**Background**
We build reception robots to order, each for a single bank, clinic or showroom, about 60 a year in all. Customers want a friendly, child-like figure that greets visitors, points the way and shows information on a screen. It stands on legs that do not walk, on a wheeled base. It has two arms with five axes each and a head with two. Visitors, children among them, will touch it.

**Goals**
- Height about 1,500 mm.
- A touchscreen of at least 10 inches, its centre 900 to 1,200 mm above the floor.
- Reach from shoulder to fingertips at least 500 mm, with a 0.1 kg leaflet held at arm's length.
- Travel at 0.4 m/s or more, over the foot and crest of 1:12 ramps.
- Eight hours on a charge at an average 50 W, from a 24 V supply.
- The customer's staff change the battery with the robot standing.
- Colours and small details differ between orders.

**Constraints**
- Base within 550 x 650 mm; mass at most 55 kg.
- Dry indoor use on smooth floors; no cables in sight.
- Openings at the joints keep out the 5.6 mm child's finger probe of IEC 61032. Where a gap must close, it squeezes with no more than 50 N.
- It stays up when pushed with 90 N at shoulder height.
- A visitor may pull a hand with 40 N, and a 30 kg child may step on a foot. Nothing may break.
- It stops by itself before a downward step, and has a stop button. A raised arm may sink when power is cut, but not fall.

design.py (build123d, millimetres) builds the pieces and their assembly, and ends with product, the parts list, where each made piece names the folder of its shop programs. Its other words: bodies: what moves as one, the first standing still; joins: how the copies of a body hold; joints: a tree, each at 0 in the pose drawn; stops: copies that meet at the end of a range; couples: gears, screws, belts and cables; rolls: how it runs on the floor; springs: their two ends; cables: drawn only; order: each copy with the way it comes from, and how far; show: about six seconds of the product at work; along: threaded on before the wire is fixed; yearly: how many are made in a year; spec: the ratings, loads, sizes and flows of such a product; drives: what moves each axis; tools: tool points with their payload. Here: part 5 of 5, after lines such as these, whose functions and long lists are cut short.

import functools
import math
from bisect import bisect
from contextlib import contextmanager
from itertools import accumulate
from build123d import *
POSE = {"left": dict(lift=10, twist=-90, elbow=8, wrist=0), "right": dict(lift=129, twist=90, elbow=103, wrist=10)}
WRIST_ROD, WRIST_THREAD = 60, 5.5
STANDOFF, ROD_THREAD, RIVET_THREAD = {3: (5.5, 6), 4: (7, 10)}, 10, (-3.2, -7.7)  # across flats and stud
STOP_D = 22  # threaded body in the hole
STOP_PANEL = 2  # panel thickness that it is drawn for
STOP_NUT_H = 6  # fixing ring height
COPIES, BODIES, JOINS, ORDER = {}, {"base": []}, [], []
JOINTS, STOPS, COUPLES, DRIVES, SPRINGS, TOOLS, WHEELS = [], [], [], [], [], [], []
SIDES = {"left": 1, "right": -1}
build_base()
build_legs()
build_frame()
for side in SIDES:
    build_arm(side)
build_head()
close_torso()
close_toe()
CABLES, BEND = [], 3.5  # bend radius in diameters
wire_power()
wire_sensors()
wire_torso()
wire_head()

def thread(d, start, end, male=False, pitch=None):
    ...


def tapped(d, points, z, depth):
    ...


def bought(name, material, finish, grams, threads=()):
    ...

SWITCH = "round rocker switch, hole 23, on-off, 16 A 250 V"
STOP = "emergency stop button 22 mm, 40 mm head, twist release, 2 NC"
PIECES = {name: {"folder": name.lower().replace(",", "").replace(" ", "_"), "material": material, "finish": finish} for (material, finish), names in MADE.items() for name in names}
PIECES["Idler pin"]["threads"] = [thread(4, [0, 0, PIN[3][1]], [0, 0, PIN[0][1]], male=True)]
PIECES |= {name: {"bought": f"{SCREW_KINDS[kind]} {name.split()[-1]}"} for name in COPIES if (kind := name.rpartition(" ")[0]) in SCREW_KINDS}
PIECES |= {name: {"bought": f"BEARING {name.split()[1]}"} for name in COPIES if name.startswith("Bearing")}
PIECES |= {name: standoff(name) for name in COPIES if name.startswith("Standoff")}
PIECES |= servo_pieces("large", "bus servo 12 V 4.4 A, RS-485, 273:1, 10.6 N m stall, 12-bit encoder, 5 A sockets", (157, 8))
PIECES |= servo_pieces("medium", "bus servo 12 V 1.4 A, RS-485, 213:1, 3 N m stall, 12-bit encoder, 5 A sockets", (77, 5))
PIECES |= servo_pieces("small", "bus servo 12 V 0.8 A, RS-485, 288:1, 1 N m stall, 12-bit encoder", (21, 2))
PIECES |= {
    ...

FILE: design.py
    "Floor sensor": bought("infrared time-of-flight cliff sensor module 5 V, 20 to 200 mm, 10 ms, switched output", "PC", "black plastic", 3),
    "Bumper strip": bought("pressure-sensitive switching strip 10 x 3, self-adhesive, 1.9 m, with lead and 8k2 end resistor", "TPE", "#4a1030 rubber", 60),
    "Microphone boot": bought("silicone microphone boot 5 x 8 x 3", "silicone", "black rubber", 0.1),
    "Presence sensor": bought("24 GHz radar presence sensor module 5 V", "FR4", "white plastic", 8),
    "Speaker": bought("loudspeaker 52 mm, 4 ohm, 5 W", "steel", "black paint", 110),
    "Amplifier": bought("USB audio amplifier module, 2 x 3 W, 5 V from a socket of its own", "FR4", "green plastic", 15),
    "Camera": bought("USB camera module 1280 x 720, 5 V, pinhole lens", "FR4", "black plastic", 6),
    "Microphone array": bought("USB six-microphone array module 5 V", "FR4", "green plastic", 16),
    "Main switch": bought(SWITCH, "pa6", "black plastic", 6),
    "Main switch rocker": bought(SWITCH, "pc", "black plastic", 2.5),
    "Charge socket": bought("keyed panel socket GX16, 4 pins, 5 A", "zinc alloy, nickel plated", "nickel", 12, [thread(16, [0, 0, 0], [0, 0, 11.5], True, 1)]),
    "Charge socket nut": bought("socket nut M16 x 1, 18 across flats", "brass, nickel plated", "nickel", 1.4, [thread(16, [0, 0, 0], [0, 0, 2], pitch=1)]),
    "Stop button": bought(STOP, "pa6", "black plastic", 14, [thread(STOP_D, [0, 0, -13], [0, 0, -0.5], True, 1.5)]),
    "Stop button head": bought(STOP, "pa6", "red plastic", 14),
    "Stop button nut": bought(STOP, "pa6", "grey plastic", 4, [thread(STOP_D, [0, 0, -STOP_PANEL - STOP_NUT_H], [0, 0, -STOP_PANEL], pitch=1.5)]),
    "Stop button contacts": bought(STOP, "pa6", "grey plastic", 26),
    "Cable bush": bought("nylon snap bush for a 28 mm hole, 4 mm panel, 11 long", "pa6", "black plastic", 1.3),
    "Rivet nut": bought("blind rivet nut M4, flat head, sheet 0.5-3, steel", "zinc steel", "zinc steel", 1.4, [thread(4, *[[0, 0, z] for z in RIVET_THREAD])]) | {"set": True},
    "Forearm rod": bought(f"hexagon standoff M3 x {WRIST_ROD}, female-female, 5.5 across flats, aluminium", "aluminium", "aluminium", 3.9,
                          tapped(3, [(0, 0)], WRIST_ROD, ROD_THREAD) + tapped(3, [(0, 0)], 0, -ROD_THREAD)),
    "Bridge bush": bought("nylon snap bush for a 20 mm hole, 6 mm panel", "pa6", "black plastic", 0.7),
    "Chassis bush": bought("nylon snap bush for a 12 mm hole, 6 mm panel", "pa6", "black plastic", 0.4),
    "Post grommet": bought("rubber grommet for a 20 mm hole, 20 x 15, 2 mm panel", "rubber", "black rubber", 2),
    "Key": bought("parallel key DIN6885 A 3 x 3 x 16, steel C45", "steel C45", "bright steel", 1.1),
    "Circlip": bought("shaft circlip DIN 471 20 x 1.2, groove 19 x 1.3", "spring steel", "blackened spring steel", 1.3),
    "Twist circlip": bought("shaft circlip DIN 471 25 x 1.2, groove 23.9 x 1.3", "spring steel", "blackened spring steel", 1.9),
    "Pivot bush": bought("flanged sintered bush 10 x 16 x 10, flange 22 x 3", "sintered bronze SINT-A50, oil-soaked", "bronze, brass-coloured", 11.6),
    "Pivot screw": bought("shoulder screw 10 x 40, M8, ISO 7379, 12.9", "alloy steel 12.9", "blackened steel", 39, [thread(8, [0, 0, 0], [0, 0, -13], male=True)]),
    "Spring stud": bought("shoulder screw 8 x 80, M6, ISO 7379, 12.9", "alloy steel 12.9", "blackened steel", 39, [thread(6, [0, 0, 0], [0, 0, -11], male=True)]),
    "Set screw M4x6": {"bought": "ISO4026 M4x6"},
    "Bracket pin": bought("ground straight pin 6 g6 x 12, hardened steel", "hardened steel", "bright steel", 2.6),
    "Stop pin": {"bought": "ISO2338 4x10"},
    "Bump pad": {"bought": "FOOT 20x3"},
    "Nut M8": {"bought": "ISO4032 M8"},
    "Washer M8": bought("large or penny washer ISO7093 M8, 24 x 2, zinc steel", "mild steel", "zinc steel", 6.2),
    "Insert M3x4": {"bought": "INSERT M3x4"},
    "Insert M4x6": {"bought": "INSERT M4x6"},
    "Clinch nut M3": {"bought": "CLINCH M3"},
    "Clinch nut M4": {"bought": "CLINCH M4"},
    "Clinch standoff M3x8": {"bought": "STANDOFF M3x8"},
}

product = {
    "name": "Humanoid reception robot",
    "yearly": 60,
    "pieces": PIECES,
    "bodies": BODIES,
    "joins": JOINS,  # screws and idler pins in joints and running gear are set with threadlocker, which is not listed
    "joints": JOINTS,
    "stops": STOPS,
    "couples": COUPLES,
    "drives": DRIVES,  # the ranges are each axis' own; the controller keeps hands, arms and chin off the body
    "tools": TOOLS,
    "springs": SPRINGS,
    "rolls": {"along": [0, -1, 0], "wheels": WHEELS},
    # 24 V (29.4 V when charged), 30 A: battery (20 Ah) - 4 mm2 red cable - power board's 30 A fuse
    #     charging, 4 A: heel socket - power board - the pack's protected port; the charger's plug loops the socket's other two pins, which holds all relays open
    #     5 A fuse - main switch: computer (red cable up the right leg), both 5 V regulators, the sensor board, and the stop button's two contacts (yellow cables)
    #     two 30 A relays in series, each with its coil behind one of those contacts: converter (12.5 A at peak) and wheel driver (15.2 A at peak)
    #     start: a pulse from the sensor board sets the second relay, the drives charge through 10 ohm, and only then the first relay closes
    #     the second relay holds itself from the drives' rail, and only while the sensor board gives RUN; twisting the button out starts nothing until a reset on the screen
    #     the sensor board reads button, charger and both rails; a rail that is live before the start, or rises without its delay, shows a welded contact
    #     stop, end of RUN, charger, main switch, fuse or flat pack: both relays open, and back contacts short the wheel driver through 1.5 ohm
    #     and the servos' rail through a 3 A fuse and 1 ohm (a red lead from the converter); the servos' rail is read behind that fuse, so a blown one is noticed
    #     that lead has the power board's only Micro-Fit plug, so it fits no socket that carries the pack's voltage
    #     the motors then brake as generators: a raised arm sinks at under 100 degrees a second, and on a 1:12 ramp the base creeps at under 0.1 m/s
    #     wheel driver, 2 x 10 A: each wheel motor (3.8 A rated, 7.6 A at peak) with its Hall sensors, by a black cable
    # 12 V, 25 A: converter - 4 mm2 red cable up the right leg - hub board; each servo holds its own driver and encoder, and none has a holding brake
    #     seven branches, each with a 5 A fuse, a Micro-Fit plug and a black cable of 2 x 0.5 mm2 and the RS-485 pair; the servos' current limits give 23 A in all
    #     each swing 2.5 A; each lift 3.3 A; each arm: twist 1.4 A, elbow 1.75 A and wrist 0.8 A, chained; neck: turn and nod, 1.75 A each, chained
    #     the controller cuts the elbows beyond 80 degrees, and the nod both ways, to 1.5 N m: 30 N in the crook and under the chin
    #     0.25 A fuse and a transistor: both eye boards (28 mA each), by a blue cable and a pair of leads
    # 5 V, 2 x 2 A: power board's regulators - display (1.2 A) and amplifier (1.4 A), each by a red cable up the left leg; amplifier - speakers (white)
    # 5 V, 1 A: sensor board's regulator - six sonars, six floor sensors, the bumper strip and the presence sensor, by grey cables
    #     a missing floor or a pressed bumper ends RUN, and the wheels brake within 30 ms; two more grey cables take the bus from the hub board to the sensor board and on to the wheel driver
    #     these two bus leads have JST XH plugs (2.5 pitch) and the sensors' leads JST PH (2.0 pitch), so that neither fits the other's sockets
    # 5 V, USB, each under 0.5 A: computer - hub board's controller and lidar (black), camera and microphones (grey); only data go to display and amplifier (black)
    "cables": CABLES,
    # Service: fuses, power and sensor boards and wheel driver lie under the heel lid, hub board and amplifier behind the back shell, the computer behind the chest shell.
    # The battery is changed with the robot standing: four screws free the toe cover, which slides forward, and four more the strap; the pack is unplugged and lifts out.
    # For a wheel or a drive, in the workshop: the base cover's leads are unplugged under the heel lid, and with pelvis and leg shells off it slides up the posts with rim and skirt.
    "order": ORDER,
    "show": [
        {"move": {"right lift": -112, "right twist": -90, "right elbow": -73, "right wrist": -60, "left twist": 90, "left wrist": -90, "roll": 250}, "seconds": 1.5},
        {"move": {"right swing": 45, "right elbow": -50, "right wrist": -95, "neck nod": 15, "left elbow": 50}, "seconds": 1},
        {"light": True, "seconds": 0.5},
        {"move": {"right swing": 0, "neck nod": 0, "neck turn": 45, "left swing": 35, "left lift": 40, "left twist": 130, "left elbow": 35, "left wrist": -30}, "seconds": 1.5},
        {"move": {f"{side} {axis}": 0 for side in SIDES for axis in ("swing", *POSE[side])} | {"neck turn": 0}, "seconds": 1.5},
    ],
    "spec": {"size": [None, None, 1500], "grams": 45000, "volts": 24, "watts": 50, "run_hours": 8},
}
